Subject: Filling cabinet for solvent bottles

Hello,

Our cleanroom staff fill isopropanol into 4 litre bottles by hand. We want a chemical delivery cabinet with two filling places. It should take solvent from our bulk line, filter it to 0.1 µm or finer, and fill by weight under HEPA-filtered air. We need 20 cabinets a year.

Each should fill 50 bottles an hour, within 15 g. The bottles are 168 mm across and 335 mm high, with a 38 mm neck. Staff must see the bottles and be shut off from them during filling. One hand should open the front, and it must stay where it is left.

With everything shut, the space is 2000 mm wide, 1350 mm deep including connections, and 2600 mm high. The dry mass limit is 500 kg. We roll the cabinet into place, and then it must stand firm. The room is at 15 to 30 °C.

The bulk line has little pressure of its own. Solvent supply, return and flushing water need 1/2 inch male face-seal ports; nitrogen needs a 1/4 inch one. We also have 6 bar air, rinsing water and 230 V. Staff rinse and dry the inside by hand. Our exhaust duct takes a 385 mm flange with twelve 9 mm holes on a 350 mm circle, and draws up to 2200 m³/h. Air must enter the fully open front at 0.35 m/s or more.

The solvent is flammable, so the electrics must follow IEC 60079. Lost exhaust, vapour or a leak must stop filling even if the controller has failed. If both full bottles spill, nothing may reach the floor.

We aim for a works cost of 40,000 euros. The maker is a cleanroom-equipment fabricator, with no money for moulds or press tools and two fitters for assembly.

Regards,
Purchasing, wet chemicals

**Design reasoning**

**What two bottles and a flammable liquid ask for**

Fifty bottles an hour is one every 72 s, or a pair every 144 s. At 8 l/min a bottle takes 30 s, so one pump and one filter can serve both stations in turn. That leaves over a minute per pair for the slow finish and for changing bottles. A pump for each station would add wetted parts for no gain.

The 15 g tolerance is harder. At 8 l/min, 105 g passes each second (8/60 l x 785 g/l), so a valve that shuts 0.15 s late uses all of it. The last 150 g must therefore trickle.

The other cases are 8 litres spilt at once, loss of exhaust, and vapour near electrics.

**A plastic shell on a steel ladder**

The shell has some 20 m² of sheet before openings. In 2 mm stainless that weighs 15.8 kg/m², in 10 mm flame-retardant polypropylene (PP) 9.5 kg/m². Steel would add about 130 kg and take the cabinet past 500 kg. PP also stands up to isopropanol and water, and can be welded without moulds.

PP alone is too soft to roll and level, so it sits on a welded ladder of 50 x 50 stainless tube with four M16 feet. Four 250 kg castors hang 6.5 mm clear of the floor once the feet are down.

PP grows more than steel. Over the 1400 mm between the outer rear screws, a 15 K change makes about 2.8 mm difference, or 1.4 mm at each end. M6 screws in 10 mm holes allow 2 mm each way.

**Keeping sparks and solvent apart**

A partition at x = 1390 mm parts the wet side from a service bay. Flameproof boxes round every controller and supply would be heavy and dear. Instead, the upper bay is sealed and swept with 120 l/min of air. It holds 0.40 m³ (0.39 x 1.08 x 0.95 m), so five changes take 17 minutes before the mains is let in. That wait is the price of ordinary rail-mounted electrics.

Devices in the solvent spaces are explosion-protected types or sit on intrinsically safe circuits. Contacts for vapour, exhaust, leak, full waste container and access panels stand in series in the safety relay's own supply. Any of them shuts the valves and stops the pump without the controller.

**Air down, vapour out**

A bought fan filter unit on the roof blows 980 m³/h down over the bottles. The air leaves through the slotted deck and the back wall into a rear plenum, then through a 315 mm collar.

Hinged doors on the 1180 mm opening would swing some 590 mm into the room and drag air out. A sash rises instead, by 500 mm, and leaves 490 mm clear for a 335 mm bottle. It weighs about 13.8 kg, and two stainless counterweights balance it, at about 6.9 kg each with their belt clamps. Their toothed belts run over one cross shaft, so both sides rise together when one hand lifts it at a corner.

**Lowering the lance, not raising the bottle**

Raising the bottle would mean moving the scale and its cable. The head moves instead, on two 20 mm shafts with ball bushes, behind the bottles and inside a cover. An electric drive would need an explosion-protected motor. A 32 mm air cylinder does not: at 6 bar it lifts with 415 N ((804 - 113) mm² x 0.6 MPa) against about 52 N of weight. It comes down on 1 bar, which adds only 80 N. A holding valve keeps the head in place if the air fails.

The stroke is 215 mm. Raised, the 12 mm lance clears the bottle by 80 mm; lowered, it reaches 135 mm in and stops about 11 mm above the 4 litre level. A lance near the bottom would displace 20 cm³ and make the scale read nearly 16 g heavy, more than the tolerance. It would also come out wet.

A cup comes 20 mm down the neck with 4 mm of room all round, so it draws off vapour without touching what is being weighed.

**Holding a bottle that must weigh freely**

Each nest stands on a bought 30 kg load cell, with a stop 0.6 mm under the cell's free end against overload. The nest's yoke is 171 mm wide inside for the 168 mm bottle. Two sprung jaws with noses 159 mm apart give way by about 4.6 mm each as the bottle passes, then close in front of it.

**Solvent path**

An air-driven diaphragm pump draws from the low-pressure line. Its own air regulator is preset to 3 bar; the pump stalls there, so it cannot push the liquid higher. The diaphragm valves are rated for 5 bar and a spring shuts them. A 0.05 µm cartridge filters the liquid. Wetted parts are PTFE, PFA, PEEK, 316L and FFKM. Lances, pipes and filter are earthed, because moving solvent charges them.

**Where a spill goes**

A tub under the whole deck falls one degree to a 50 mm drain and a 20 litre carboy. The level sensor stops filling at about 12 litres. Both bottles add 8, and the carboy holds about 23 to the brim. Leaks in the pump well run along gutters in the floor to a sump with its own sensor.

Two hand guns, for water and nitrogen, hang on 1280 mm hoses for rinsing and drying.

**Making twenty a year**

The cost aim and the ban on moulds point the same way. Most of the shell is routed from 5, 10 and 15 mm PP sheet. Grooves 3 mm deep, with 0.2 mm of play, locate the sheets for hot-gas welding, so two fitters need few jigs. Bars and straight pipes are sawn. The lift blocks are milled from 6061, with both shaft seats bored in one set-up to keep the shafts parallel. Corner plates and mounting plates are laser-cut.

Fan unit, valves, pump, filter housing, cylinders, load cells and switchgear are bought. Developing or certifying them for 20 cabinets would not pay.

**Order of assembly**

1. Weld the frame; fit feet and castors.
2. Weld floor, tub, partition and walls; set the rising pipes before the roof closes the shell; leak-test the seams.
3. Fit manifold, pump, filter and pipes; pressure-test.
4. Fit scales, deck, lamp, lifts, heads and nests.
5. Hang sash, weights and belts.
6. Mount the fan unit and beacon.
7. Fit and wire the controls; close the bay; trip every interlock.

**Check against the brief**

- Size: met by the cabinet itself. 1814 x 1221 x 2339 mm over hinges, sash rim, rear inlet and fan handles, within 2000 x 1350 x 2600 mm. The raised sash reaches 2180 mm. The depth leaves 129 mm for the site's plug and hoses, to be checked with them.
- Mass: not shown yet. 404 kg is planned, of which 14 kg is what the flame-retardant grade adds to plain PP; adding up the pieces gives nearer 451 kg. That is less than a tenth under the limit of 500 kg, and the parts that the model still lacks come on top, so the bought units' weights have to be confirmed and the first cabinet weighed.
- Standing: met, on four feet rated for 800 kg each, so that even one could bear the whole 451 kg. Rolling: to be tested. Castors of 150 kg would do only while all four share the load. On an uneven floor two of them can take most of the weight, up to 226 kg each, so each is rated for 250 kg.
- 15 to 30 °C: to be tested. The holes allow for warming, but on cooling the walls close on the frame. It is therefore 8 mm narrower and 6 mm shallower than the room inside the shell: over 15 K they close by 3.6 and 2.2 mm, and the rest is for welding errors in frame and shell.
- Fifty bottles an hour, within 15 g: to be tested.
- Filtration: met by rating, with a 0.05 µm cartridge for the solvent, where 0.1 µm is asked, and an H13 HEPA panel for the air.
- Inflow: to be tested. About 850 m³/h through 1.18 x 0.49 m gives 0.41 m/s against the 0.35 asked, with 1950 of the duct's 2200 m³/h drawn in all.
- One-hand front: balanced within about 0.2 kg; friction to be tested.
- View: met for standing staff, through a pane with 1100 x 604 mm clear. It starts 138 mm above the bottle's base, so the lowest part shows only from above.
- Staff shut off: met with the sash down, which laps the opening by 10 mm below and by 60 mm or more elsewhere. A switch in the wall behind it stops filling when it opens, after some 10 to 20 mm of lift. It sits 20 mm below the middle of the belt clamp that it senses; level with the middle, it would act only after 30 to 40 mm. Whether a hand fits under by then is to be tested.
- Rinsing and drying: to be tested. The hoses reach both stations, but the far corner of the deck is over 1.6 m from their unions and depends on the jet.
- Ports and exhaust flange: met. Solvent supply, return and flushing water have 1/2 inch male face seals, nitrogen a 1/4 inch one; the 385 mm flange has twelve 9 mm holes on a 350 mm circle. Air, rinsing water and 230 V have inlets in the rear wall.
- IEC 60079 and the hard-wired stops: devices chosen to suit; the whole cabinet is still to be assessed and tested.
- Spill of both bottles: not met yet. The volume is enough up to the sensor's trip point, but hand rinsing is not stopped there and can use up the spare room, so the carboy must be changed at once. The level sensor must also shut a valve in the water gun's line. Staff rinse with the sash open, when the valve island has no power, so this valve needs an explosion-protected coil on a circuit of its own; its place, contact and cable have to be worked out. Drainage is to be tested.
- Cost: not costed. Routed sheet, bought units, air drives and the purged bay serve it, but the 40,000 euros stay open until the parts are priced and the hours of welding, assembly and wiring are worked out.

Weak spots, of which I accept the second and third:

- The lance cannot fill from the bottom, so the solvent falls and may splash and charge in a plastic bottle. An earthed 3 mm steel rod beside the lance must reach to 5 mm above the bottle's floor, without touching it; it adds only 1 g to the reading, but comes out wet, and its dripping is to be tested. Clearing the neck by 20 mm takes 135 mm more stroke and a rodless cylinder, since the present kind would run through the roof, and the room for both has to be worked out.
- Every start costs 17 minutes of purging.
- The pump stops while a panel is off, so a new cartridge can only be vented with the panel back on.
- PP burns, so fire safety rests on keeping vapour and sparks apart. The sheet is flame-retardant, but burning solvent would keep it alight. A flame detector must therefore stop filling and set off an extinguisher; their places, cost and weight have to be worked out, and so does the cost of the sheet.

The model below doesn't have the rod with its longer lift, the flame detector and extinguisher, or the water valve yet. I won't release it without them.

design.py (build123d, millimetres) builds the pieces and their assembly, and ends with product, the parts list, where each made piece names the folder of its shop programs. Its other words: bodies: what moves as one, the first standing still; joins: how the copies of a body hold; joints: a tree, each at 0 in the pose drawn; flexible: thin and springy; stops: copies that meet at the end of a range; couples: gears, screws, belts and cables; order: each copy with the way it comes from, and how far; show: about six seconds of the product at work; prop: only held or worked on; carries: the load of its use; yearly: how many are made in a year; spec: the ratings, loads, sizes and flows of such a product; drives: what moves each axis; tools: tool points with their payload; harnesses: wires and cables with their ends, holds and runs, cut to length. Part 1 of 8:

FILE: design.py
"""Two-station chemical delivery cabinet: fills 4 litre bottles by weight, under filtered air, behind a balanced sash."""

import math
from collections import Counter, namedtuple
from functools import partial

from build123d import *


UP, DOWN, LEFT, RIGHT, FRONT, REAR = (0, 0, 1), (0, 0, -1), (-1, 0, 0), (1, 0, 0), (0, -1, 0), (0, 1, 0)
LOW = (Align.CENTER, Align.CENTER, Align.MIN)
CUT = Mode.SUBTRACT
SIDES = (-1, 1)

# Threads and screws
PITCH = {3: 0.5, 4: 0.7, 5: 0.8, 6: 1, 8: 1.25, 10: 1.5, 16: 2}
CLEAR = {3: 3.4, 4: 4.5, 5: 5.5, 6: 6.6, 8: 9}
PILOT = {2.9: 2.2, 3.5: 2.7}
CAP_HEAD = {4: 7, 5: 8.5, 6: 10, 8: 13}
CLINCH_HOLE, CLINCH_KNURL, CLINCH_SHANK, CLINCH_H = 6.4, 6.5, 1.4, 2.8  # clinch nuts M5
SUNK_HEAD = 2.24  # ISO 10642, in diameters
PAN_HEAD = {2.9: (5.5, 2.4), 3: (5.6, 2.4), 3.5: (6.6, 2.9), 4: (8, 3.1), 5: (9.5, 3.7), 6: (12, 4.6)}
G18, G14, G38, G34 = 9.73, 13.16, 16.66, 26.44  # ISO 228 pipe threads
PIPE_PITCH = {G18: 0.907, G14: 1.337, G38: 1.337, G34: 1.814}
PORT_DEPTH, PORT_RING, PORT_GROOVE = 12, (17, 1.5), (2, 1.15)
GLAND_M16, GLAND_M25, GLAND_M32, UNION_THREAD, UNION_HEAD_H, UNION_TAIL_H = 16, 25, 32, 14, 14, 12
GLAND_PITCH, FINE_PITCH = 1.5, 1  # of cable glands, and of unions and sensors
ELBOW_MOUTH, BRANCH_MOUTH, STRAIGHT_MOUTH = (21, 0, 14), (-21, 0, 14), (0, 0, 16)  # of push-in fittings
UNF_916, UNF_78, FACE_SEAL_HEX = 14.29, 22.23, 8
QUARTER_SEAL = dict(thread=UNF_916, nose=12.2, bead=7.85, bore=4.6, length=15.7, flats=19)  # face seal 1/4 male
HALF_SEAL = dict(thread=UNF_78, nose=19.4, bead=14.5, bore=10.2, length=19, flats=24)  # face seal 1/2 male

# Cabinet
WIDTH, DEPTH, HEIGHT, SKIRT_Z = 1800, 1100, 1900, 90
WALL, THICK, THIN = 10, 15, 5  # the three sheets of the shell
CORNER_R = 6
INNER_RIGHT, INNER_REAR, CEILING = WIDTH - WALL, DEPTH - WALL, HEIGHT - WALL
BAY_X = 1400
MIDDLE_X = BAY_X / 2
PARTITION_X = BAY_X - WALL
STATIONS_X = (400, 1000)
SHELF_Z = 930
STRIP_W, STRIP_T, STRIP_Z = 20, 1, 400
GROOVE, GROOVE_PLAY = 3, 0.2  # a sheet's edge stands in a groove of the next while they are welded
EDGE, EDGE_RIGHT, EDGE_REAR, EDGE_PARTITION, EDGE_TOP = WALL - GROOVE, *(face + GROOVE for face in (INNER_RIGHT, INNER_REAR, PARTITION_X, CEILING))

# Base frame
TUBE, TUBE_WALL, TUBE_R, FRAME_Z, WELD_VENT = 50, 3, 4, 100, 5
FRAME_MID, FLOOR_Z = FRAME_Z + TUBE / 2, FRAME_Z + TUBE
FLOOR_TOP = FLOOR_Z + WALL
FOOT_INSET, FOOT_D, FOOT_THREAD, FOOT_PAD_H, FOOT_TOP = 35, 60, 16, 7, 125
SIDE_INSET, FRONT_INSET = FOOT_INSET + 4, FOOT_INSET + 6  # the shell closes on its frame when cold
CROSS_RAILS_X = (SIDE_INSET, 470, 930, 1395, WIDTH - SIDE_INSET)
CROSS_RAIL_WALL = 2
CORNER_PLATE_T, BOSS_D, BOSS_COLLAR_H, BOSS_H = 8, 25, 4, 24
CASTOR_AT, CASTOR_PITCH, CASTOR_WHEEL_D, CASTOR_WHEEL_W, CASTOR_AXLE = (45, 85), 58, 55, 28, (18, 0, -58)
SHELL_SCREWS_X = (200, 550, 900, 1250, 1600)
FLOOR_SCREWS_X = (1480, 1680)
SLIDING_HOLE, SHELL_WASHER, SHELL_WASHER_T = 10, (17, 6.4), 3  # the shell grows on its frame when warm

# Openings, panels and doors
WORK_OPENING = (110, 1290, 830, 1620)
PANEL_W, PANEL_H, PANEL_Z, PANELS_X, PANEL_GAP = 560, 444, 422, (380, 1020), 1.5
ROUND_PULL_D, ROUND_PULL_HOLE, ROUND_PULLS = 62, 50, ((-150, 186), (150, 186))
DOOR_SPAN, DOOR_Y, DOOR_GAP = 900, 525, 2
UPPER_DOOR, LOWER_DOOR = (1395, 810), (548, 664)  # the opening's middle and height
HINGE_INSET, PIN_END, PULL_FROM_HINGE, PULL_W, PULL_H, PULL_LIP = 110, 1.5, 386, 46, 110, 4
DOOR_HINGE = dict(height=76, leaf=38, thick=7, screw=5, screw_at=(23, 22))
NICHE_HINGE = dict(height=44, leaf=20, thick=5, screw=4, screw_at=(13, 12))
STOP_BAR_W, STOP_BAR_H, STOP_BAR_LAP = 25, 20, 20
DOOR_CATCHES_X, DOOR_BAR_PITCH, PANEL_CATCH_X = (-120, 120), LOWER_DOOR[1], 90
PANEL_SWITCH_ENTRIES = {LEFT: (-12, 30, 9), RIGHT: (12, 30, 9), REAR: (0, 40, 9)}
CATCH_PITCH, CATCH_SCREW_Y, CATCH_H, STRIKE_PITCH, STRIKE_T = 35, 9, 13, 31, 1.2
STRIKE_INSET = STOP_BAR_H / 2 + CATCH_H / 2
GASKET_T = 2
Cover = namedtuple("Cover", "at width height rows columns lap thick", defaults=(4, 30, THIN))
PLENUM_COVER, VALVE_HATCH = Cover((660, 1350), 960, 860, 4), Cover((1090, 555), 560, 240, 2)  # in the rear wall
BAY_COVER = Cover((DOOR_Y, UPPER_DOOR[0]), 876, 804, rows=5, columns=6, lap=25, thick=WALL)  # behind the upper doors
BAY_RIM, BAY_RIM_DEPTH, COVER_BAR_L = (DOOR_SPAN + 30, UPPER_DOOR[1] + 30), STOP_BAR_W + WALL + GASKET_T + 2 * GROOVE, 800

# Tub, deck and plenum
TUB_Y, TUB_Z, TUB_FALL = 100, 665, 1  # the low front edge, and degrees
BACK_Y = 680
PLENUM_Y = BACK_Y + THICK
DECK_Z = 790
SILL_Z, TUB_FRONT_Z = DECK_Z - WALL, TUB_Z - 2 * WALL
WALL_RIBS_X, WALL_RIB_DEPTH, WALL_RIB_WINDOW = [x - 98 for x in STATIONS_X], 100, (70, 44)
EARTH_RUN_Z, HOSE_RUN_Z, CABLE_RUN_Z = 1250, 1520, 1830  # along the back wall
DECK_SLOT, DECK_SLOT_PITCH = (80, 10), 30
DECK_OPENING, DECK_REAR_GAP = 142, 22  # it lifts out over the scale's pan and past the louvres
BRIDGE_Z, BRIDGE_W = 715, 200
BRIDGE_DRAINS, BRIDGE_DRAIN_D = [(70 * s, y) for s in SIDES for y in (-175, 53, 200, 355)], 24
BEARERS_X = (WALL, *(x + d for x in STATIONS_X for d in (-BRIDGE_W / 2 - WALL, BRIDGE_W / 2)), MIDDLE_X - 2 * WALL, MIDDLE_X + WALL, PARTITION_X - WALL)
DRAUGHT_WINDOWS, DRAUGHT_WINDOW_TOP = ((40, 270), (530, 660), (740, 870), (1130, 1360)), DECK_Z - 25
DRAIN_AT, DRAIN_D, DRAIN_L = (200, 60), 50, 20  # on the tub's floor
GATE_W, GATE_T, GATE_X, GATE_TRAVEL, GATE_ROD_D, GATE_CASE_H, DRAIN_SPIGOT_L = 48, 3, (-78, -24), 48, 6, 14, 50
CUFF_D, CUFF_BORE, CUFF_L, CUFF_TRAVEL, CUFF_NOSE, CUFF_COLLAR = 58, 49.5, 40, 26, 12, (74, 5)
SLEEVE_AT, SLEEVE_L = (1215, 946), 90
PP_PIPE_D, PP_PIPE_WALL = 75, 4.5
LOUVRES_X, LOUVRE_Z, LOUVRE_SLOT, LOUVRE_PITCH, LOUVRE_TRAVEL, LOUVRE_SCREW_X = (160, 700, 1240), 875, (170, 12), 28, 14, 102
EXHAUST_AT, EXHAUST_D, EXHAUST_H, EXHAUST_FLANGE_D, EXHAUST_CIRCLE = (700, 890), 315, 150, 385, 350  # 1950 m3/h at 7.4 m/s
BYPASS_AT, BYPASS, BYPASS_CLEAR, BYPASS_LAP, BYPASS_T, BYPASS_SWING = (450, 835), (500, 120), (480, 96), 20, 2, 60  # in the rear wall
BYPASS_PIVOT, BYPASS_AXLE_D, BYPASS_SCREWS = (0, 52, -4), 6, [(240 * k, 71 * s) for k in (-1, 0, 1) for s in SIDES]
WELL_VENT_AT, WELL_VENT_D = (800, 820), 160  # on the tub's floor
HOLSTER_AT, GUN_PITCH, GUN_INLET = (PARTITION_X, 220, 1000), 80, (-105, 0, 55)
GUN_HOSE, GUN_LOOP = 1280, (460, 880)  # long enough for the far station; y and z of its lowest point
LAMP_L, LAMP_D, LAMP_AXIS, LAMP_Z, LAMP_HOLES, LAMP_SLOT = 1040, 50, 27, 1845, (920, 66), 12

# Sash
GUIDE_W, GUIDE_DEPTH, GUIDE_Z = 100, 40, 785
GUIDE_RAIL_W, GUIDE_REBATE_X, GUIDE_LIP = 55, 30, 27
GUIDE_SCREW_X, GUIDE_SCREWS_Z = 14, [810 + 214 * k for k in range(6)]
SASH_W, SASH_H, SASH_Z, SASH_Y = 1336, 860, 1250, -38  # SASH_Y is its front face
SASH_TRAVEL = 500
SASH_SWITCH_THREAD, SASH_SWITCH_AHEAD, SASH_SWITCH_BEHIND = 18, 23, 37  # sure of steel within 6.5; the belt clamp stands 2 to 5 off
THRESHOLD_W, LINTEL_W, LINTEL_NOTCH, PANE_LAP = 26, 21.5, 18, 40  # close the gap behind the shut sash
VIEW_W, VIEW_H, VIEW_R = 1100, 604, 12
RIM_W, RIM_H, RIM_T, RIM_DEPTH = 1170, 700, 20, 40
RIM_SEAM = 30  # the rails run round the corners
PANE_SCREWS = [(230 * i - 575, 340 * s) for i in range(6) for s in SIDES] + [(575 * s, 115 * t) for s in SIDES for t in SIDES]
BUMPER, BUMPER_AT = 10, (43, -33.5)
BELTS_X, BELT_W, BELT_T = (80, 1320), 16, 3
PULLEY_Y, PULLEY_Z, PULLEY_R, PULLEY_W, PULLEY_TEETH = 5, 1942, 28, 17.6, 36
IDLER_Y = 1000
AXLE_D, AXLE_PLAY, AXLE_FLAT, AXLE_FLAT_W, AXLE_HALF, AXLE_BUSH_D = 12, 0.05, 5, 10, 24, 14
CHEEK_IN, CHEEK_OUT, CHEEK_R, BRACKET_W, BRACKET_FRONT, BRACKET_FOOT, BRACKET_SCREWS = 10, 22, 32, 96, -20, 7, ((-37, 22), (37, 22))
CROSS_SHAFT_D, CROSS_SHAFT_WALL, CROSS_SHAFT_GAP, CROSS_PIN_X, CROSS_PIN_D = 28, 2, 30, 45, 4
CLAMP_W, CLAMP_H, CLAMP_T, CLAMP_BASE, CLAMP_PITCH, CLAMP_Z = 44, 60, 12, 2, 26, 880
SASH_SWITCH_Z = CLAMP_Z - 20  # the clamp leaves it after 10 to 20 of lift
WEIGHT_D, WEIGHT_L, WEIGHT_TANG, WEIGHT_Z = 62, 266, 70, 1835  # WEIGHT_Z is the middle of its clamp
WEIGHT_Y = IDLER_Y + PULLEY_R + BELT_T / 2
WEIGHT_FLAT = CLAMP_BASE + BELT_T / 2
WEIGHT_TUBE_Z, TUBE_SHELF, TUBE_VENT = 1010, 100, 20

# Fan filter unit, bought: FFU 1175 x 575
FFU_W, FFU_D, FFU_H, FFU_FRONT = 1175, 575, 319, 60
FFU_X, FFU_Y, FFU_LEFT = MIDDLE_X, FFU_FRONT + FFU_D / 2, MIDDLE_X - FFU_W / 2  # it lifts out between the sash's belts
CURB, FFU_GASKET_T = 40, 3
SKIN, BEND_R, FLANGE = 1, 1.5, 20
FAN_DECK_Z, FAN_DECK_W, BRIDGE_SKIN, MOTOR_BRIDGE_W = 165, 790, 2, 170
BRIDGE_FOLD, BRIDGE_RELIEF = 35, 5
DECK_RIVETS = [(190 * k, 174) for k in range(-2, 3)]
BRIDGE_SCREWS = [(68 * s, 155) for s in SIDES]
END_RIVETS_Z, TOP_RIVETS_Y, RIVET_INSET, RIVET_HOLE = [36 + 67 * k for k in range(5)], (-220, 60, 220), 10, 3.3
FFU_FOOT_SCREWS = [(12, 220 * k) for k in (-1, 0, 1)]
HEPA_W, HEPA_D, HEPA_H = 1170, 564, 69
DIFFUSERS_AT = [(FFU_X + s * FFU_W / 4, FFU_Y) for s in SIDES]
DIFFUSER_SLOT, DIFFUSER_PITCH, DIFFUSER_SLOTS, DIFFUSER_SCREWS, DIFFUSER_SINK = (160, 8), (14, 175), (38, 3), (400, 548), 3
FAN_D, FAN_H, INLET_D, INLET_RIVETS = 355, 95, 266, 205
PREFILTER, PREFILTER_H, PREFILTER_SCREWS = 400, 21, (420, 300)
GRILLE_BARS, GRILLE_PITCH, GRILLE_BAR = 23, 11, 3  # ISO 13857: slots of 8, over 20 from the wheel
HOOD_GLAND_AT = (200, 185)
HANDLE_AT, HANDLE_L, HANDLE_H, HANDLE_W, HANDLE_RIVETS = (FFU_W / 2 - 116, 148), 120, 77, 30, (16, 144)
HANDLE_T = 3

# Beacon
BEACON_AT, BEACON_PAD_D, BEACON_PAD_H = (1583, 88), 160, 20
BEACON_SCREW_CIRCLE = 90
BEACON_BASE_H, BEACON_DOME_R, BEACON_DOME_TOP, BEACON_CAGE_R, BEACON_LAMP_D, BEACON_LAMP_H, BEACON_ENTRY_Z = 77, 54, 190, 61, 54, 25, 22
BEACON_LAMPS_Z = (84, 118, 150)

# Controls
CONTROL_X, CONTROL_Z, CONTROL_W, CONTROL_H = 1584, 1399, 318, 458
CONTROL_SCREWS = [(151 * i, 220 * s) for i in (-1, 0, 1) for s in SIDES] + [(151 * s, 73 * t) for s in SIDES for t in SIDES]
CONTROL_OPENING = (CONTROL_W - 36, CONTROL_H - 40)
HMI_Z, HMI_W, HMI_H, HMI_T, HMI_WINDOW, HMI_SURROUND_H, HMI_SCREEN = 53, 290, 230, 15, (195, 150), 97, (157, 88)
HMI_BOX, HMI_STUDS = (230, 190, 70), (256, 206)
SWITCH_Z, SWITCH_PITCH, SWITCH_HOLE = -130, 80, 22.3  # IEC 60947-5-1 hole
GUARD_D, GUARD_H, GUARD_FLOOR = 80, 36, 2
DIAL_AT, DIAL_D, DIAL_H, DIAL_BODY = (1582, 1750), 122, 12, 114
DIAL_FACE_D, DIAL_PIVOT, DIAL_SWEEP_R, DIAL_SCREWS, DIAL_SCREW_D, DIAL_CHORD, ZERO_SCREW_Y, ZERO_SCREW_D = 100, -30, 60, 80, 3, -40, -45, 7
ARBOR_D = 1.5
KEY_T, KEY_EYE_Z, KEY_EYE_D, KEY_RING, RING_EYE = 2, 39, 5, (10, 1.2), (21, 12, 17)
BUTTON_Z, BUTTON_PLATE, BUTTON_PLATE_T, BUTTON_SCREWS, BUTTON_WELL = 728, (148, 104), 3, (132, 88), 56
BUTTON_CUP_D, BUTTON_CUP_H = 64, 35
NICHE_X, NICHE_Z, NICHE_W, NICHE_H, NICHE_R, NICHE_Y = 1571, 653, 270, 350, 12, 55
NICHE_HINGE_Z, NICHE_KNOB_X, NICHE_RIM = 98, 240, (NICHE_W + 4, NICHE_H + 4)
KNOB_D, KNOB_NECK, KNOB_H, KNOB_FLATS, KNOB_ROUND = 34, (18, 14), 24, 7, 4
GAS_PITCH, GAUGE_Z, REGULATOR_Z, REGULATOR_THREAD = 108, 79, -55, 30

# Lifts, in a station's frame
LANCE_Y = 300
HEAD_STROKE = 215  # the cup comes 20 down the bottle's neck, and the lance stays 11 above its 4 litres
COLUMN_W, COLUMN_Y, COLUMN_Z, COLUMN_FLANGE = 200, 590, (1040, 1810), 25
COLUMN_SLOT = (-50, 50, 1095, 1535)
COLUMN_SCREWS_Z = [1060 + 243 * k for k in range(4)]
COLUMN_SCREW_X = COLUMN_W / 2 + 13
LIFT_W, LIFT_PLATE_T, LIFT_Y, LIFT_FRONT = 170, 10, 638, 612
LIFT_PLATE_Y = BACK_Y - LIFT_PLATE_T
LOWER_BLOCK_Z, UPPER_BLOCK_Z, CARRIAGE_Z = (1060, 1085), (1440, 1485), (1310, 1410)
SHAFT_D, SHAFT_X, SHAFT_SEAT = 20, 58, 18
LIFT_BUSH_D, LIFT_BUSH_L, BUSH_SPACER_D, BUSH_SPACER_WALL = 32, 42, 31.75, 3  # linear ball bushes
BUSH_KEEPERS, BUSH_WASHER_T, RELEASE_MOUTH = ((-38, 0), (38, 0)), 1, (21, 0, 30)
CARRIAGE_W, CARRIAGE_D = 160, 44
LIFT_SCREWS = [(30 * s, z) for s in SIDES for z in (1130, 1425)]
BLOCK_SCREW_X = 35
CYLINDER_E, CYLINDER_L, CYLINDER_CAP, CYLINDER_TG, CYLINDER_COLLAR, CYLINDER_WH, CYLINDER_AM = 47, 94 + HEAD_STROKE, 28, 32.5, 30, 26, 22  # ISO 15552, 32 x 215
SHIELD_W, SHIELD_Y = 65, 570
SHIELD_Z, SHIELD_SCREW_PITCH, SHIELD_SINK, SHIELD_TAPPED = 1010, 44, 30, 20
ARM_W, ARM_Y, ARM_Z = 90, 408, (1315, 1410)
ARM_HOLLOW, ARM_HOLLOW_Y = 70, (443, 525)
ARM_ROOT = LIFT_Y - CARRIAGE_D / 2
ARM_SCREWS = [(28 * s, z) for s in SIDES for z in (1335, 1390)]
POST_W, POST_Y, POST_Z, POST_SCREWS_Z = 80, 368, 1335, (1355, 1390)
HEAD_VALVE_Z = 1525
HEAD_VALVE_PITCH, HEAD_VALVE_SINK, HEAD_VALVE_TAPPED = 28, 16, 11
LANCE_D, LANCE_BORE, LANCE_L, LANCE_LIP = 12, 8, 275, 1
LANCE_STOP, GAUZE_SEAT, GAUZE_L, GAUZE_GRIP = 25, 9, 6, 0.08  # the lance begins so far under the valve's middle
CUP_D, CUP_H, CUP_WALL, DISC_D, DISC_Z, DISC_T, DISC_HUB = 115, 60, 8, 120, 1400, 8, (30, 14)
CUP_ROOF, CUP_SCREW_CIRCLE, CUP_VENT_AT, CUP_VENT_D = 12, 80, (30, -26), 6
BAFFLE_BORE, BAFFLE_T, EJECTOR_L = 46, 3, 45
SET_SCREW_Z, LANCE_GROOVE_D, LANCE_GROOVE_W = DISC_Z + DISC_T + DISC_HUB[1] / 2, 10.6, 5.2
HOSE_CLIP_AT, HOSE_CLIP_REACH, AIR_HOSE_D, FEED_HOSE_D = (380, 1480), 13, 6, 10
FEED_AT, PILOT_AT, VENT_AT, COLUMN_HOLE_AT = (-160, 1700), (150, 1700), (210, 1700), (55, 1620)  # on the back wall

# Bought diaphragm valves, from the middle of the body
VALVE_SIZE, ACTUATOR_D, ACTUATOR_TOP, VALVE_NUT_FLATS, VALVE_NUT_L = 42, 40, 72, 20, 24
VALVE_LIFT, VALVE_BORE, VALVE_SPIGOT_D, VALVE_SPIGOT_L, PILOT_Z, PILOT_REACH = 2.5, 8, 16, 16, 52, 23
CHAMBER_D, CHAMBER_Z, SEAT_D, SEAT_BORE, SEAT_Z, INLET_X, INLET_BORE = 30, (7, 17), 13, 9, 9, 11, 7
POPPET_D, POPPET_H, STEM_D, STEM_TOP = 14, 4, 8, 60
VALVE_FLANGE, VALVE_FOOT, VALVE_SCREW_PITCH, SIDE_PORT, SIDE_Z = 60, 15, 46, 20, -16  # of those on the manifold
VALVE_RING, VALVE_GROOVE = (10, 2), (2.7, 1.5)

# Nests and scales
NEST_W, NEST_Y, NEST_Z, NEST_TOP, NEST_R = 240, (215, 435), 810, 1072, 25
YOKE_Z, YOKE_GAP = 955, 171
JAW_W, JAW_SLOT, JAW_ROOT, JAW_NOSE_R, JAW_NOSE_ANGLE = 9, 8, 45, 10, 18  # root and nose in degrees behind and before the bottle's middle
BOTTLE_D, BOTTLE_H, SAMPLE_AT = 168, 335, (700, 385)
CELL_L, CELL_W, CELL_H, CELL_SPAN, CELL_PITCH = 130, 30, 22, 106, 15
SCALE_BASE_T, SCALE_PAD, SCALE_SCREWS, PAN, PAN_SCREWS = 8, 4, [(35 * s, y) for s in SIDES for y in (-20, 126)], 130, 100
SCALE_Z = BRIDGE_Z + THICK
CELL_Z = SCALE_Z + SCALE_BASE_T + SCALE_PAD
PAN_T, OVERLOAD_GAP = 6, 0.6
PAN_Z = NEST_Z - THICK - PAN_T

# Pump, filter, manifold and pipes
PIPE_D, PIPE_WALL, PIPE_R, FITTING_STOP, FITTING_H = 12.7, 1.2, 38, 12, 34  # 1/2 inch tube
MANIFOLD_D, MANIFOLD_H, MANIFOLD_X, GALLERY_Z = 90, 60, (-135, 225), -45
MANIFOLD_AT = (1035, INNER_REAR - MANIFOLD_D / 2, 400)
MANIFOLD_VALVES_X, MANIFOLD_FEEDS_X = (-90, 0, 90), (160, 200)  # supply, flush, return
MANIFOLD_SCREWS = [(x, z) for x in (-45, 135) for z in (-12, -48)]
PORT_STEM = WALL + 2
PLINTH, PLINTH_T = (860, 1280, 150, 600), 20
PLINTH_TOP = FLOOR_TOP + PLINTH_T
PUMP_AT, PUMP_HALF, PUMP_PORTS_Z, PUMP_AXIS_Z, PUMP_SCREWS, PUMP_STROKE = (960, 480), 60, (30, 210), 120, (148, 170), 16
PUMP_AIR_PORT, PRESET_L = (50, 0, PUMP_AXIS_Z + 40), 46
TRICKLE_MOUTH = (21, 0, 30)
FILTER_AT, FILTER_D, FILTER_H, FILTER_FLAT, FILTER_PORT_Z = (1150, 230, 530), 130, 50, 60, 32
BOWL_D, BOWL_WALL, BOWL_L, BOWL_FLANGE_T, BOWL_CIRCLE, BOWL_RING, SPIGOT_D = 88.9, 2, 124, 6, 114, (92, 3), 45
BOWL_BASE_Z = -2 * BOWL_FLANGE_T - BOWL_L
BOWL_GROOVE, SPIGOT_SEAT, FILTER_OUTLET = (4, 2.4), 20, (20, FILTER_PORT_Z + 6)
ANNULUS_R = 38  # the room between cartridge and bowl
BLEED_BORE, BLEED_STUD, BLEED_MOUTH = 4, 5, (26, 0, 20)
BOWL_DRAIN_AT, BOWL_REST_D = (0, -31), 24  # the cartridge stands on a rest, 4.5 above the drain
CARTRIDGE_D, CARTRIDGE_L, CARTRIDGE_RING, CARTRIDGE_RINGS_Z = 66, 125.5, (39, 3.5), (6.5, 13.5)
STAND_Y, STAND_T, STAND_TOP, STAND_FOOT = 100, 8, (-40, 40, -40, 135), 120  # from the filter's axis
STAND_TOP_PITCH, STAND_FOOT_PITCH = (52, 50), (90, 90)
PIPE_TURNS_X, PIPE_UNION_Z, PIPE_STAY_Z, STAY_TAPPED, FEED_CROSS_Y = (790, 1340), 1100, 1300, 18, 860
FEEDS_MIDDLE = sum(MANIFOLD_FEEDS_X) / 2
PIPE_STAY_X = [x + 20 * s for x, s in zip(MANIFOLD_FEEDS_X, SIDES)]
CARBOY_AT, CARBOY, CARBOY_MOUTH, CARBOY_NECK_H, CARBOY_BORE = (290, 172), (290, 265, 325), (-90, -10), 30, 65
DIP_D, DIP_WALL, DIP_L, DIP_VENT_Z, DIP_VENT_D, DIP_FLANGE_D, DIP_EARTH = 63.5, 1.5, 330, 285, 8, 80, (0, -55)
CARBOY_Z, CARBOY_TRACK, RUNNER_L, RUNNER_H = PANEL_Z + (STOP_BAR_H - PANEL_H) / 2, CARBOY[0] + 4, CARBOY[1], 80  # it slides out level with the sill
LEVEL_SENSOR_Z, LIQUID_SENSOR_THREAD = CARBOY_Z - FLOOR_TOP + 165, 18  # it trips at 12 litres and leaves room for both bottles
SUMP_AT, SUMP_D, SUMP_PAN, SUMP_BAR_W = (600, 460), 66, 100, 40
GUTTERS_X, GUTTERS_Y = (60, 1340), (60, 1000)  # lead a leak to the sump

# Service bay
PAD, PAD_T, PLATE_T = 40, 20, 2
PLATE_X = BAY_X + PAD_T + PLATE_T
ELECTRIC_PLATE, ELECTRIC_SCREWS = (780, 740), (740, 700)
AIR_PLATE, AIR_SCREWS = (600, 420), (560, 380)
RAIL_H, LONG_RAIL, LONG_RAILS_Y, SHORT_RAIL, SHORT_RAIL_AT = 7.5, 600, (10, -200), 360, (120, 210)  # EN 60715 rail
ROWS_AT = ((0, -20), (1, -284), (1, 207), (2, -280), (2, -138))  # each row's rail, and where its devices begin
END_STOP_SCREW = (4, 25)
TERMINAL_W, BLOCK_WAYS, TERMINAL_Z, TIER = 5.2, 10, 17, 12
DUCT_L, DUCT_W, DUCT_H, DUCTS_Y, DUCTS_X = 620, 40, 60, (310, 110, -90), (-332, 332)
DUCT_SLOTS, DUCT_SLOT_PITCH, DUCT_SLOT_W, DUCT_SILL = 24, 25, 10, 12
UPRIGHT_Y = DUCTS_Y[0] + (DUCT_W - DUCT_L) / 2
CABLE_LANE, TIE_SLOT, TIE_SLOTS_Y = 11, (9, 3), [UPRIGHT_Y + s * (DUCT_L / 2 + 15) for s in SIDES]
BOARD_AT, BOARD, BOARD_T, STANDOFF_H = (-190, 215), (160, 100), 1.6, 12
BOARD_HOLES = [(74 * k, 44 * s) for k in (-1, 0, 1) for s in SIDES]
BOARD_PITCH, BOARD_TERMINAL_Y = 5.08, -43
HMI_JACK, CONTROLLER_JACK = (60, -60, -HMI_BOX[2]), (-40, 0, 70)
ISLAND_AT, ISLAND_SCREWS, AIR_FILTER_AT, DRAUGHT_SWITCH_AT, UNIT_SCREW_PITCH = (-60, 40), (224, 60), (200, 0), (-190, -110), 90
ISOLATOR_AT, MAINS_AT, AIR_INLET_AT, NITROGEN_AT = (1565, 1500), (1565, 1100), (1540, 500), (1660, 500)  # in the rear wall
MAINS_FLANGE, MAINS_FLANGE_T, MAINS_SCREWS, MAINS_BODY_D, MAINS_BODY_L = 75, 6, (60, 60), 40, 30
ISOLATOR_BOX, ISOLATOR_COLLAR, UNIT_GLAND = (80, 100, 60), 16, 20
PURGE_UNIT_AT, PURGE_UNIT, PURGE_FLANGE_T, PURGE_SCREWS, PURGE_OUTLET_D = (1665, 1210), (120, 122, 90), 4, (136, 100), 32  # in the rear wall
PURGE_AT, DETECTOR_AT, DETECTOR_L = (1600, 660), (950, 1000), 75  # in the shelf, and in the partition
BEACON_GLAND_AT, FAN_GLAND_AT, CABLE_D, FAN_CABLE_D = (1435, 88), (1728, 1045), 7, 9
ELBOW_GLAND_D, ELBOW_GLAND_Z, ELBOW_GLAND_REACH, ELBOW_GLAND_TURN, ELBOW_GLAND_RISE = 32, 38, 18, 35, 15  # turn and rise in degrees
GLAND_NUT_D, GLAND_NUT_L, GLAND_TAIL_D, GLAND_TAIL_L, GLAND_BORE = 26, 28, (21, 16), 30, 21
PARTITION_GLANDS, SHELF_GLANDS = ((64, 720), (730, CABLE_RUN_Z)), ((1428, 180), (1428, 320))
SINGLE_GLANDS = ((BACK_Y - LAMP_AXIS, LAMP_Z), (70, 1000))  # lamp and sash switch, in the partition
WELL_GLAND_AT, PLENUM_GLAND_AT, DRAUGHT_TAPS = (990, 620), (728, 850), ((960, 1840), (850, 800))  # in the partition
GUN_UNIONS, WATER_INLET_AT = ((1260, 1620), (1340, 1620)), (1320, 850)
ROOM_TAP_AT, WASTE_UNIONS = (1604, 230), ((1300, 230), (1340, 230))  # in the roof, and in the rear wall
TIE_H = 22
CARBOY_EARTH_Y = 100  # under the tub's floor
TUB_REAR, TUB_DOWN = (tuple(Vector(way).rotate(Axis.X, TUB_FALL)) for way in (REAR, DOWN))
UNDER_TUB = Plane((0, TUB_Y, TUB_Z), x_dir=RIGHT, z_dir=-Vector(TUB_DOWN)).offset(-WALL)
TIES = {  # each tie bridge's wall, foot, way off the wall and way of the bundle
    **{f"hoses {k}": ("Back wall", (1280, PLENUM_Y, z), REAR, UP) for k, z in enumerate((1000, 1380), 1)},
    **{f"hoses {k}": ("Back wall", (x, PLENUM_Y, HOSE_RUN_Z), REAR, LEFT) for k, x in enumerate((1160, 860, 565), 3)},
    **{f"cell {k} {name}": ("Back wall", (x - 60, PLENUM_Y, z), REAR, UP) for k, x in enumerate(STATIONS_X, 1) for name, z in (("low", 950), ("high", 1380))},
    **{f"top {k}": ("Back wall", (x + 120, PLENUM_Y, CABLE_RUN_Z), REAR, RIGHT) for k, x in enumerate(STATIONS_X, 1)},
    "rib": ("Tub rib", (MIDDLE_X - WALL / 2, 300, 600), LEFT, FRONT),
    **{f"channel {k}": ("Tub front", (x, TUB_Y - WALL, 670), FRONT, RIGHT) for k, x in enumerate((800, 1200), 1)},
    **{f"riser {k}": ("Partition", (BAY_X, y, 840), RIGHT, UP) for k, (_, y) in enumerate(SHELF_GLANDS, 1)},
    "upper bay": ("Partition", (BAY_X, 100, 1150), RIGHT, DOWN),
    "panel link 1": ("Front wall", (MIDDLE_X, WALL, 615), REAR, LEFT),
    **{f"dial {k}": ("Roof", (1545, y, CEILING), DOWN, REAR) for k, y in enumerate((480, 760), 1)},
    **{f"nitrogen {k}": ("Floor", (1640, y, FLOOR_TOP), UP, FRONT) for k, y in enumerate((740, 360), 1)},
    **{f"reed {k}": ("Back wall", (x + 70, PLENUM_Y, 1715), REAR, UP) for k, x in enumerate(STATIONS_X, 1)},
    "top middle": ("Back wall", (790, PLENUM_Y, CABLE_RUN_Z), REAR, RIGHT),
    "well bundle": ("Partition", (BAY_X, 650, 805), RIGHT, REAR),
    "plenum bundle": ("Bay shelf", (1500, 600, SHELF_Z), DOWN, REAR),
    "mains": ("Bay shelf", (1600, 860, SHELF_Z + WALL), UP, FRONT),
    "detector": ("Bay shelf", (1540, 820, SHELF_Z + WALL), UP, FRONT),
    **{f"cells {k}": ("Partition", (BAY_X, y, 1800), RIGHT, FRONT) for k, y in enumerate((540, 240), 1)},
    **{f"cells {k}": ("Partition", (BAY_X, 45, z), RIGHT, DOWN) for k, z in enumerate((1600, 1260), 3)},
    "draught 1": ("Partition", (BAY_X, 560, 230), RIGHT, REAR),
    "draught 2": ("Partition", (BAY_X, 860, 570), RIGHT, UP),
    "nitrogen 3": ("Bay shelf", (1590, 330, SHELF_Z), DOWN, REAR),
    "fan": ("Roof", (1440, 800, HEIGHT), UP, REAR),
    **{f"panel link {k}": ("Tub floor", UNDER_TUB.from_local_coords((PANELS_X[0], y)), TUB_DOWN, TUB_REAR) for k, y in enumerate((280, 620), 2)},
    **{f"carboy earth {k}": ("Tub floor", UNDER_TUB.from_local_coords((x, CARBOY_EARTH_Y)), TUB_DOWN, LEFT) for k, x in enumerate((880, 540), 1)},
    **{f"earth {k}": ("Back wall", (x, PLENUM_Y, EARTH_RUN_Z), REAR, LEFT) for k, x in enumerate((1150, 820, 590), 1)},
    **{f"waste {k}": ("Partition", (PARTITION_X, *at), LEFT, REAR) for k, at in enumerate(((540, 335), (830, 280)), 1)},
}

# Earth bonds; each wire has a screw of its own
PLATE_EARTHS, AIR_PLATE_EARTHS = ((150, -340), (372, -125), (372, -165)), ((260, 150), (200, -185), (-100, -185), (275, -120))
FRAME_EARTH, FLOOR_WINDOW = (1560, DEPTH - FOOT_INSET), (80, 24)
STAND_EARTHS, EARTH_TAB_REACH, EARTH_SHEET_T = ((0, 92), (0, 360)), 36, 3
EARTH_BAR, EARTH_BAR_GAP, EARTH_BAR_Z, KEEPER = (70, 16, 18), 1, 480, (60, 16)
EARTH_BAR_LUG = (20, 0, EARTH_BAR[2])
SCALE_EARTH, LIFT_STUDS, STUD_NUT_GAP, RIB_WIRE_HOLE = (18, 128), ((0, 1130), (0, 1425), (0, 1190)), 2, 20
SHELF_EARTH_GLAND, WELL_EARTH_GLANDS, TWIN_GLAND_AT = (1440, 785), ((400, 270), (900, 470)), (1000, EARTH_RUN_Z)
EARTH_WIRE_D, LANCE_WIRE_D, EARTH_NUT_H, LUG_T = 4.2, 3, 4.7, 0.8


def facing(point, way, across=None):
    """A place whose z points along way, and whose x along across."""
    return Plane(point, x_dir=across, z_dir=way).location


def corners(width, height, at=(0, 0)):
    return [(at[0] + s * width / 2, at[1] + t * height / 2) for s in SIDES for t in SIDES]


def pair(pitch, at=(0, 0)):
    return [(at[0] + s * pitch / 2, at[1]) for s in SIDES]


def around(circle, count, start=45):
    return [tuple(spot.position)[:2] for spot in PolarLocations(circle / 2, count, start).local_locations]


def moved(points, at):
    return [(at[0] + u, at[1] + v) for u, v in points]


def span(u0, u1, v0, v1, r=0, mode=Mode.ADD):
    """A rectangle of the open sketch, between its limits."""
    oblong(abs(u1 - u0), abs(v1 - v0), ((u0 + u1) / 2, (v0 + v1) / 2), r, mode)


def oblong(width, height, at=(0, 0), r=0, mode=Mode.ADD):
    with Locations(at):
        if r:
            RectangleRounded(width, height, r, mode=mode)
        else:
            Rectangle(width, height, mode=mode)


def holes(points, d):
    with Locations(*points):
        Circle(d / 2, mode=CUT)


def slots(points, length, width, rotation=0):
    with Locations(*points):
        SlotOverall(length, width, rotation=rotation, mode=CUT)


def block(x0, x1, y0, y1, z0, z1, mode=Mode.ADD):
    """A box of the open part, between its limits."""
    with Locations(((x0 + x1) / 2, (y0 + y1) / 2, (z0 + z1) / 2)):
        Box(abs(x1 - x0), abs(y1 - y0), abs(z1 - z0), mode=mode)


def boss(points, way, d, length, mode=Mode.ADD):
    with Locations(*[facing(point, way) for point in points]):
        Cylinder(d / 2, length, align=LOW, mode=mode)


def disc(d, z0, z1, mode=Mode.ADD):
    with Locations((0, 0, z0)):
        Cylinder(d / 2, z1 - z0, align=LOW, mode=mode)


def hexagon(flats, z0, z1, mode=Mode.ADD):
    with BuildSketch(Plane.XY.offset(z0)) as outline:
        RegularPolygon(flats / 2, 6, major_radius=False)
    extrude(outline.sketch, z1 - z0, mode=mode)


def turn(*profile, mode=Mode.ADD):
    """Revolves the points (radius, z) about z."""
    with BuildSketch(Plane.XZ) as half:
        Polygon(*profile, align=None)
    revolve(half.sketch, Axis.Z, mode=mode)


def drill(points, way, d, depth):
    boss(points, way, d, depth, CUT)


def tap(points, way, d, depth):
    """Blind threads, drilled three pitches deeper."""
    drill(points, way, d, depth)
    drill(points, way, d - PITCH[d], depth + 3 * PITCH[d])


def port(points, way, d, depth=PORT_DEPTH, pitch=None):
    """Threads for fittings, drilled two pitches deeper."""
    pitch = pitch or PIPE_PITCH[d]
    drill(points, way, d, depth)
    drill(points, way, round(d - pitch, 1), depth + round(2 * pitch))


def countersink(points, way, d, depth):
    """Clearance holes for ISO 10642 screws."""
    drill(points, way, CLEAR[d], depth)
    with Locations(*[facing(point, way) for point in points]):
        Cone(SUNK_HEAD * d / 2, d / 2, 0.62 * d, align=LOW, mode=CUT)


def counterbore(points, way, d, sink, depth):
    """Clearance holes for ISO 4762 screws."""
    drill(points, way, CLEAR[d], depth)
    drill(points, way, CAP_HEAD[d] + 1, sink)


def lead_in(d, z, length):
    """Flares a bore's mouth by 20 degrees, for the seal that is pushed into it; the length is negative if it opens downward."""
    turn((0, z - length), (d / 2, z - length), (d / 2 + abs(length) * math.tan(math.radians(20)), z), (0, z), mode=CUT)


def ring_groove(at, across, width, depth, z=0):
    """An O-ring's groove in the face at z."""
    with BuildSketch(Plane.XY.offset(z)) as track:
        with Locations(at):
            Circle((across + width) / 2)
            Circle((across - width) / 2, mode=CUT)
    extrude(track.sketch, depth, mode=CUT)


def port_stud():
    """A G3/8 stud end, ISO 1179, with the groove for its O-ring in the shoulder."""
    disc(G38, 2 - PORT_DEPTH, 0)
    ring_groove((0, 0), G38 + PORT_GROOVE[0], *PORT_GROOVE)


def jack(at, way):
    """An RJ45 socket, IEC 60603-7, with the notch for the plug's latch."""
    with BuildSketch(Plane(at, x_dir=RIGHT, z_dir=way)) as opening:
        span(-5.95, 5.95, -4.9, 1.95)
        span(-2.05, 2.05, 0, 4.9)
    extrude(opening.sketch, 14, mode=CUT)


def lying(u0, u1, v, thick=WALL):
    """The two ends of the middle of a level sheet's edge, and its thickness; its underside lies at v."""
    return (u0, v + thick / 2), (u1, v + thick / 2), thick


def standing(u, v0, v1, thick=WALL):
    """The same for an upright sheet, whose left face lies at u."""
    return (u + thick / 2, v0), (u + thick / 2, v1), thick


def framed(width, height, at, thick=WALL):
    """The four edges of a frame of sheets with this outer size."""
    (u0, v0), *_, (u1, v1) = corners(width, height, at)
    return [lying(u0, u1, v, thick) for v in (v0, v1 - thick)] + [standing(u, v0 + thick / 2, v1 - thick / 2, thick) for u in (u0, u1 - thick)]


def grooves(name):
    """Routs a sheet's grooves; those along its edges are rebates."""
    for plane, edges in GROOVES[name].values():
        with BuildSketch(plane) as layout:
            for start, end, thick in edges:
                SlotCenterPoint((Vector(start) + Vector(end)) / 2, end, thick + GROOVE_PLAY)
        extrude(layout.sketch, GROOVE, both=True, mode=CUT)


def level(points, z):
    return [(x, y, z) for x, y in points]


def upright(points, y):
    return [(x, y, z) for x, z in points]


def bent_rod(points, radius, d, bore=0):
    """A rod or tube through the points, bent at each corner."""
    with BuildLine() as path:
        FilletPolyline(*points, radius=radius)
    with BuildSketch(Plane(points[0], z_dir=Vector(points[1]) - Vector(points[0]))) as section:
        Circle(d / 2)
        if bore:
            Circle(bore / 2, mode=CUT)
    sweep(section.sketch, path.wire())


def heads(points, way, frames=(Location(),)):
    """The places of screws whose heads point along way, in each of the frames."""
    return [frame * facing(point, way) for frame in frames for point in points]


def within(frames, *places):
    return [frame * place for frame in frames for place in places]


PLACES = {}  # each piece's copies
GROOVES = {}  # each sheet's grooved sides: the face's plane, and the edges that stand in it


# ---------------------------------------------------------------- Standard parts


def make_cap_screw(d, length):
    with BuildPart() as screw:
        disc(CAP_HEAD[d], 0, d)
        chamfer(screw.edges().group_by(Axis.Z)[-1], d / 10)
        disc(d, -length, 0)
        hexagon(0.8 * d, d / 2, d, CUT)
    return screw.part


def make_pan_screw(d, length):
    across, high = PAN_HEAD[d]
    with BuildPart() as screw:
        disc(across, 0, high)
        chamfer(screw.edges().group_by(Axis.Z)[-1], high / 3)
        disc(d, -length, 0)
        with Locations((0, 0, high)):
            Box(d, d / 5, high, mode=CUT)
            Box(d / 5, d, high, mode=CUT)
    return screw.part


def make_sunk_screw(d, length):
    with BuildPart() as screw:
        turn((0, 0), (SUNK_HEAD * d / 2, 0), (d / 2, -0.62 * d), (d / 2, -length), (0, -length))
        hexagon(0.6 * d, -0.4 * d, 0, CUT)
    return screw.part


def make_set_screw(d, length):
    with BuildPart() as screw:
        disc(d, -length, 0)
        hexagon(d / 2, -d / 2, 0, CUT)
    return screw.part


def make_thumb_screw():
    with BuildPart() as screw:
        turn((0, -16), (3, -16), (3, 0), (7, 0), (7, 10), (12, 10), (12, 15), (0, 15))
    return screw.part


def make_wing_screw():
    with BuildPart() as screw:
        disc(5, -8, 0)
        disc(9.5, 0, 6)
        block(-1.2, 1.2, -12, 12, 4, 12)
    return screw.part


def make_nut(d, flats, high):
    with BuildPart() as nut:
        hexagon(flats, 0, high)
        disc(d, 0, high, CUT)
    return nut.part


def make_clinch_nut():
    """Its knurled shank is pressed into a sheet whose face lies at z = 0."""
    with BuildPart() as nut:
        disc(8.7, 0, CLINCH_H)
        disc(CLINCH_KNURL, -CLINCH_SHANK, 0)
        disc(5, -CLINCH_SHANK, CLINCH_H, CUT)
    return nut.part


def make_ring(outside, bore, length):
    """A washer, a spring's envelope, or a length of pipe."""
    with BuildPart() as ring:
        with BuildSketch():
            Circle(outside / 2)
            Circle(bore / 2, mode=CUT)
        extrude(amount=length)
    return ring.part


def make_pin(d, length):
    with BuildPart() as pin:
        disc(d, 0, length)
        chamfer(pin.edges().filter_by(GeomType.CIRCLE), d / 20)
    return pin.part


def make_o_ring(bore, cord):
    with BuildPart() as ring:
        Torus((bore + cord) / 2, cord / 2)
    return ring.part


def make_blind_rivet(grip):
    with BuildPart() as rivet:
        turn((0, 0.4), (1, 0.4), (1, 1.3), (3.3, 0.5), (3.3, 0), (1.6, 0), (1.6, -grip), (2.3, -grip), (2.3, -grip - 1.5), (1.6, -grip - 3.2), (0, -grip - 3.2))
    return rivet.part


def make_flanged_bush(bore, outside, length, flange, rim):
    with BuildPart() as bush:
        disc(flange, 0, rim)
        disc(outside, rim - length, 0)
        disc(bore + 0.06, -length, rim, CUT)
    return bush.part


def make_buffer(size, thread, length):
    with BuildPart() as buffer:
        disc(size, 0, size)
        disc(thread, -length, 0)
    return buffer.part


def make_gland(thread, bore):
    with BuildPart() as gland:
        disc(thread + 3, 6, 23)
        fillet(gland.edges().group_by(Axis.Z)[-1], 4)
        hexagon(thread + 4, 0, 6)
        disc(thread, -WALL, 0)
        disc(bore, -WALL, 23, CUT)
        disc(0.7 * thread, -WALL, 6, CUT)
    return gland.part


def make_push_in_elbow():
    """G1/8 for a 6 tube, which leaves along x."""
    with BuildPart() as elbow:
        disc(G18, -6, 0)
        hexagon(13, 0, 5)
        disc(12.8, 5, 20.4)
        boss([ELBOW_MOUTH], LEFT, 12, ELBOW_MOUTH[0])
        disc(4.2, -6, 16, CUT)
        drill([ELBOW_MOUTH], LEFT, 4, ELBOW_MOUTH[0])
    return elbow.part

def make_push_in_straight():
    """G1/8 for a 6 tube."""
    with BuildPart() as union:
        disc(G18, -6, 0)
        hexagon(13, 0, 5)
        disc(12, 5, STRAIGHT_MOUTH[2])
        disc(4, -6, STRAIGHT_MOUTH[2], CUT)
    return union.part


def make_push_in_bulkhead(wall):
    with BuildPart() as union:
        disc(UNION_THREAD, -wall - UNION_TAIL_H, UNION_HEAD_H)
        hexagon(UNION_THREAD + 3, 0, 5)
        disc(5, -wall - UNION_TAIL_H, UNION_HEAD_H, CUT)
    return union.part


# ---------------------------------------------------------------- Base frame


def frame_tube(plane, length, wall=TUBE_WALL):
    with BuildSketch(plane) as section:
        RectangleRounded(TUBE, TUBE, TUBE_R)
        RectangleRounded(TUBE - 2 * wall, TUBE - 2 * wall, TUBE_R - wall, mode=CUT)
    extrude(section.sketch, length / 2, both=True)


def make_front_rail():
    with BuildPart() as rail:
        frame_tube(Plane.YZ, WIDTH - 2 * SIDE_INSET + TUBE)
        drill(level(pair(WIDTH - 2 * SIDE_INSET), -TUBE / 2), UP, BOSS_D, TUBE_WALL)
        drill([(x - WIDTH / 2, 0, TUBE / 2) for x in FLOOR_SCREWS_X], DOWN, 6, TUBE_WALL)
    return rail.part


def make_rear_rail():
    with BuildPart() as rail:
        add(make_front_rail())
        drill([(x - WIDTH / 2, TUBE / 2, 0) for x in SHELL_SCREWS_X], FRONT, 6, TUBE_WALL)
        drill([(FRAME_EARTH[0] - WIDTH / 2, 0, TUBE / 2)], DOWN, 5, TUBE_WALL)
    return rail.part


def make_cross_rail():
    with BuildPart() as rail:
        frame_tube(Plane.XZ, DEPTH - FRONT_INSET - FOOT_INSET - TUBE, CROSS_RAIL_WALL)
        drill([(0, 0, -TUBE / 2)], UP, WELD_VENT, TUBE_WALL)
    return rail.part


def make_corner_plate():
    with BuildPart() as plate:
        with BuildSketch():
            span(-22, 85, -22, 125, CORNER_R)
            holes([(0, 0)], BOSS_D)
            holes(corners(CASTOR_PITCH, CASTOR_PITCH, CASTOR_AT), 6)
        extrude(amount=CORNER_PLATE_T / 2, both=True)
    return plate.part


def make_foot_boss():
    with BuildPart() as bush:
        disc(32, -BOSS_COLLAR_H, 0)
        disc(BOSS_D - 0.2, 0, BOSS_H)
        disc(FOOT_THREAD, -BOSS_COLLAR_H, BOSS_H, CUT)
    return bush.part


def make_foot():
    with BuildPart() as foot:
        turn((0, FOOT_PAD_H), (FOOT_D / 2, FOOT_PAD_H), (FOOT_D / 2, 13), (14, 30), (FOOT_THREAD / 2, 32), (FOOT_THREAD / 2, FOOT_TOP), (0, FOOT_TOP))
        hexagon(17, 30, 40)
    return foot.part


def make_foot_pad():
    with BuildPart() as pad:
        disc(FOOT_D - 2, 0, FOOT_PAD_H)
    return pad.part


def make_castor_fork():
    (x, _, z), gap = CASTOR_AXLE, CASTOR_WHEEL_W / 2 + 0.5
    with BuildPart() as fork:
        with BuildSketch(Plane.XY.offset(-3)):
            oblong(73, 73, r=5)
            holes(corners(CASTOR_PITCH, CASTOR_PITCH), CLEAR[6])
        extrude(amount=3)
        disc(48, -18, -3)
        with BuildSketch(Plane.XZ):
            Polygon((-22, -18), (x - 9, z - 8), (x + 9, z - 8), (26, -18), align=None)
        extrude(amount=gap + 3, both=True)
        block(-40, 60, -gap, gap, -80, -22, CUT)
        boss([(x, -gap, z)], REAR, 8, 2 * gap)
    return fork.part


CORNER_FRAMES = [facing((x, y, FRAME_Z - CORNER_PLATE_T / 2), (0, 0, s * t), (-s, 0, 0)) for s, x in zip(SIDES, (SIDE_INSET, WIDTH - SIDE_INSET)) for t, y in zip(SIDES, (FRONT_INSET, DEPTH - FOOT_INSET))]
FEET = [Pos(frame.position.X, frame.position.Y) for frame in CORNER_FRAMES]
CASTORS = [Pos((frame * Pos(*CASTOR_AT)).position) * Pos(0, 0, -CORNER_PLATE_T / 2) for frame in CORNER_FRAMES]
FLOOR_SCREWS = [(x, y) for x in FLOOR_SCREWS_X for y in (FRONT_INSET, DEPTH - FOOT_INSET)]
SHELL_FIXINGS = heads(level(FLOOR_SCREWS, FLOOR_TOP), UP) + heads([(x, DEPTH, FRAME_MID) for x in SHELL_SCREWS_X], REAR)
PLACES |= {
    "Front rail": [Pos(WIDTH / 2, FRONT_INSET, FRAME_MID)],
    "Rear rail": [Pos(WIDTH / 2, DEPTH - FOOT_INSET, FRAME_MID)],
    "Cross rail": [Pos(x, (FRONT_INSET + DEPTH - FOOT_INSET) / 2, FRAME_MID) for x in CROSS_RAILS_X],
    "Corner plate": CORNER_FRAMES,
    "Foot boss": within(FEET, Pos(0, 0, FRAME_Z - CORNER_PLATE_T)),
    "Foot": FEET,
    "Foot pad": FEET,
    "Foot nut": heads([(0, 0, FRAME_Z - CORNER_PLATE_T - BOSS_COLLAR_H)], DOWN, FEET),
    "Castor fork": CASTORS,
    "Castor wheel": within(CASTORS, Pos(CASTOR_AXLE) * facing((0, -CASTOR_WHEEL_W / 2, 0), REAR)),
    "Castor screw": heads(level(corners(CASTOR_PITCH, CASTOR_PITCH), -3), DOWN, CASTORS),
    "Shell washer": SHELL_FIXINGS,
    "Shell screw": within(SHELL_FIXINGS, Pos(0, 0, SHELL_WASHER_T)),
}


# ---------------------------------------------------------------- Shell: routed sheet, hot-gas welded

HINGE_SPAN = DOOR_SPAN - DOOR_GAP
NICHE_AXIS_X = NICHE_X + (NICHE_W - DOOR_GAP) / 2


def cover_screws(cover):
    right, top = cover.columns - 1, cover.rows - 1
    return [((cover.width - cover.lap) * (i / right - 0.5), (cover.height - cover.lap) * (k / top - 0.5)) for i in range(cover.columns) for k in range(cover.rows) if i in (0, right) or k in (0, top)]


def cover_opening(cover, at=(0, 0)):
    oblong(cover.width - 2 * cover.lap, cover.height - 2 * cover.lap, at, VIEW_R, CUT)


def tub_level(y):
    """The height of the tub's floor at y."""
    return TUB_Z + (y - TUB_Y) * math.tan(math.radians(TUB_FALL))


LONG_WALL_EDGES = [
    *[standing(x, SKIRT_Z, HEIGHT) for x in (0, INNER_RIGHT)],
    *[lying(WALL, INNER_RIGHT, z) for z in (FLOOR_Z, CEILING)],
    standing(PARTITION_X, FLOOR_TOP, CEILING),
    lying(BAY_X, INNER_RIGHT, SHELF_Z),
]
REAR_BRACKET_EDGES = [
    *[lying(x - TUBE_SHELF / 2, x + TUBE_SHELF / 2, WEIGHT_TUBE_Z - WALL) for x in BELTS_X],
    lying(*[MANIFOLD_AT[0] + x for x in PIPE_STAY_X], PIPE_STAY_Z, THICK),
]
FLOOR_EDGE, SHELF_EDGE, ROOF_EDGE = (lying(EDGE, EDGE_REAR, z) for z in (FLOOR_Z, SHELF_Z, CEILING))
TUB_EDGES = [
    lying(EDGE, TUB_Y, SILL_Z),
    standing(TUB_Y - WALL, TUB_FRONT_Z, SILL_Z),
    (*[(y, tub_level(y) - WALL / 2) for y in (TUB_Y, DEPTH)], WALL),
    standing(BACK_Y, tub_level(BACK_Y), EDGE_TOP, THICK),
]
HOLSTER_EDGE = lying(HOLSTER_AT[1] - GUN_PITCH, HOLSTER_AT[1] + GUN_PITCH, HOLSTER_AT[2] - THICK, THICK)
PARTITION_EDGE = standing(PARTITION_X, EDGE, EDGE_REAR)
GUTTERS = [*[lying(*GUTTERS_X, y - WALL / 2) for y in GUTTERS_Y], standing(SUMP_AT[0] - WALL / 2, *GUTTERS_Y)]
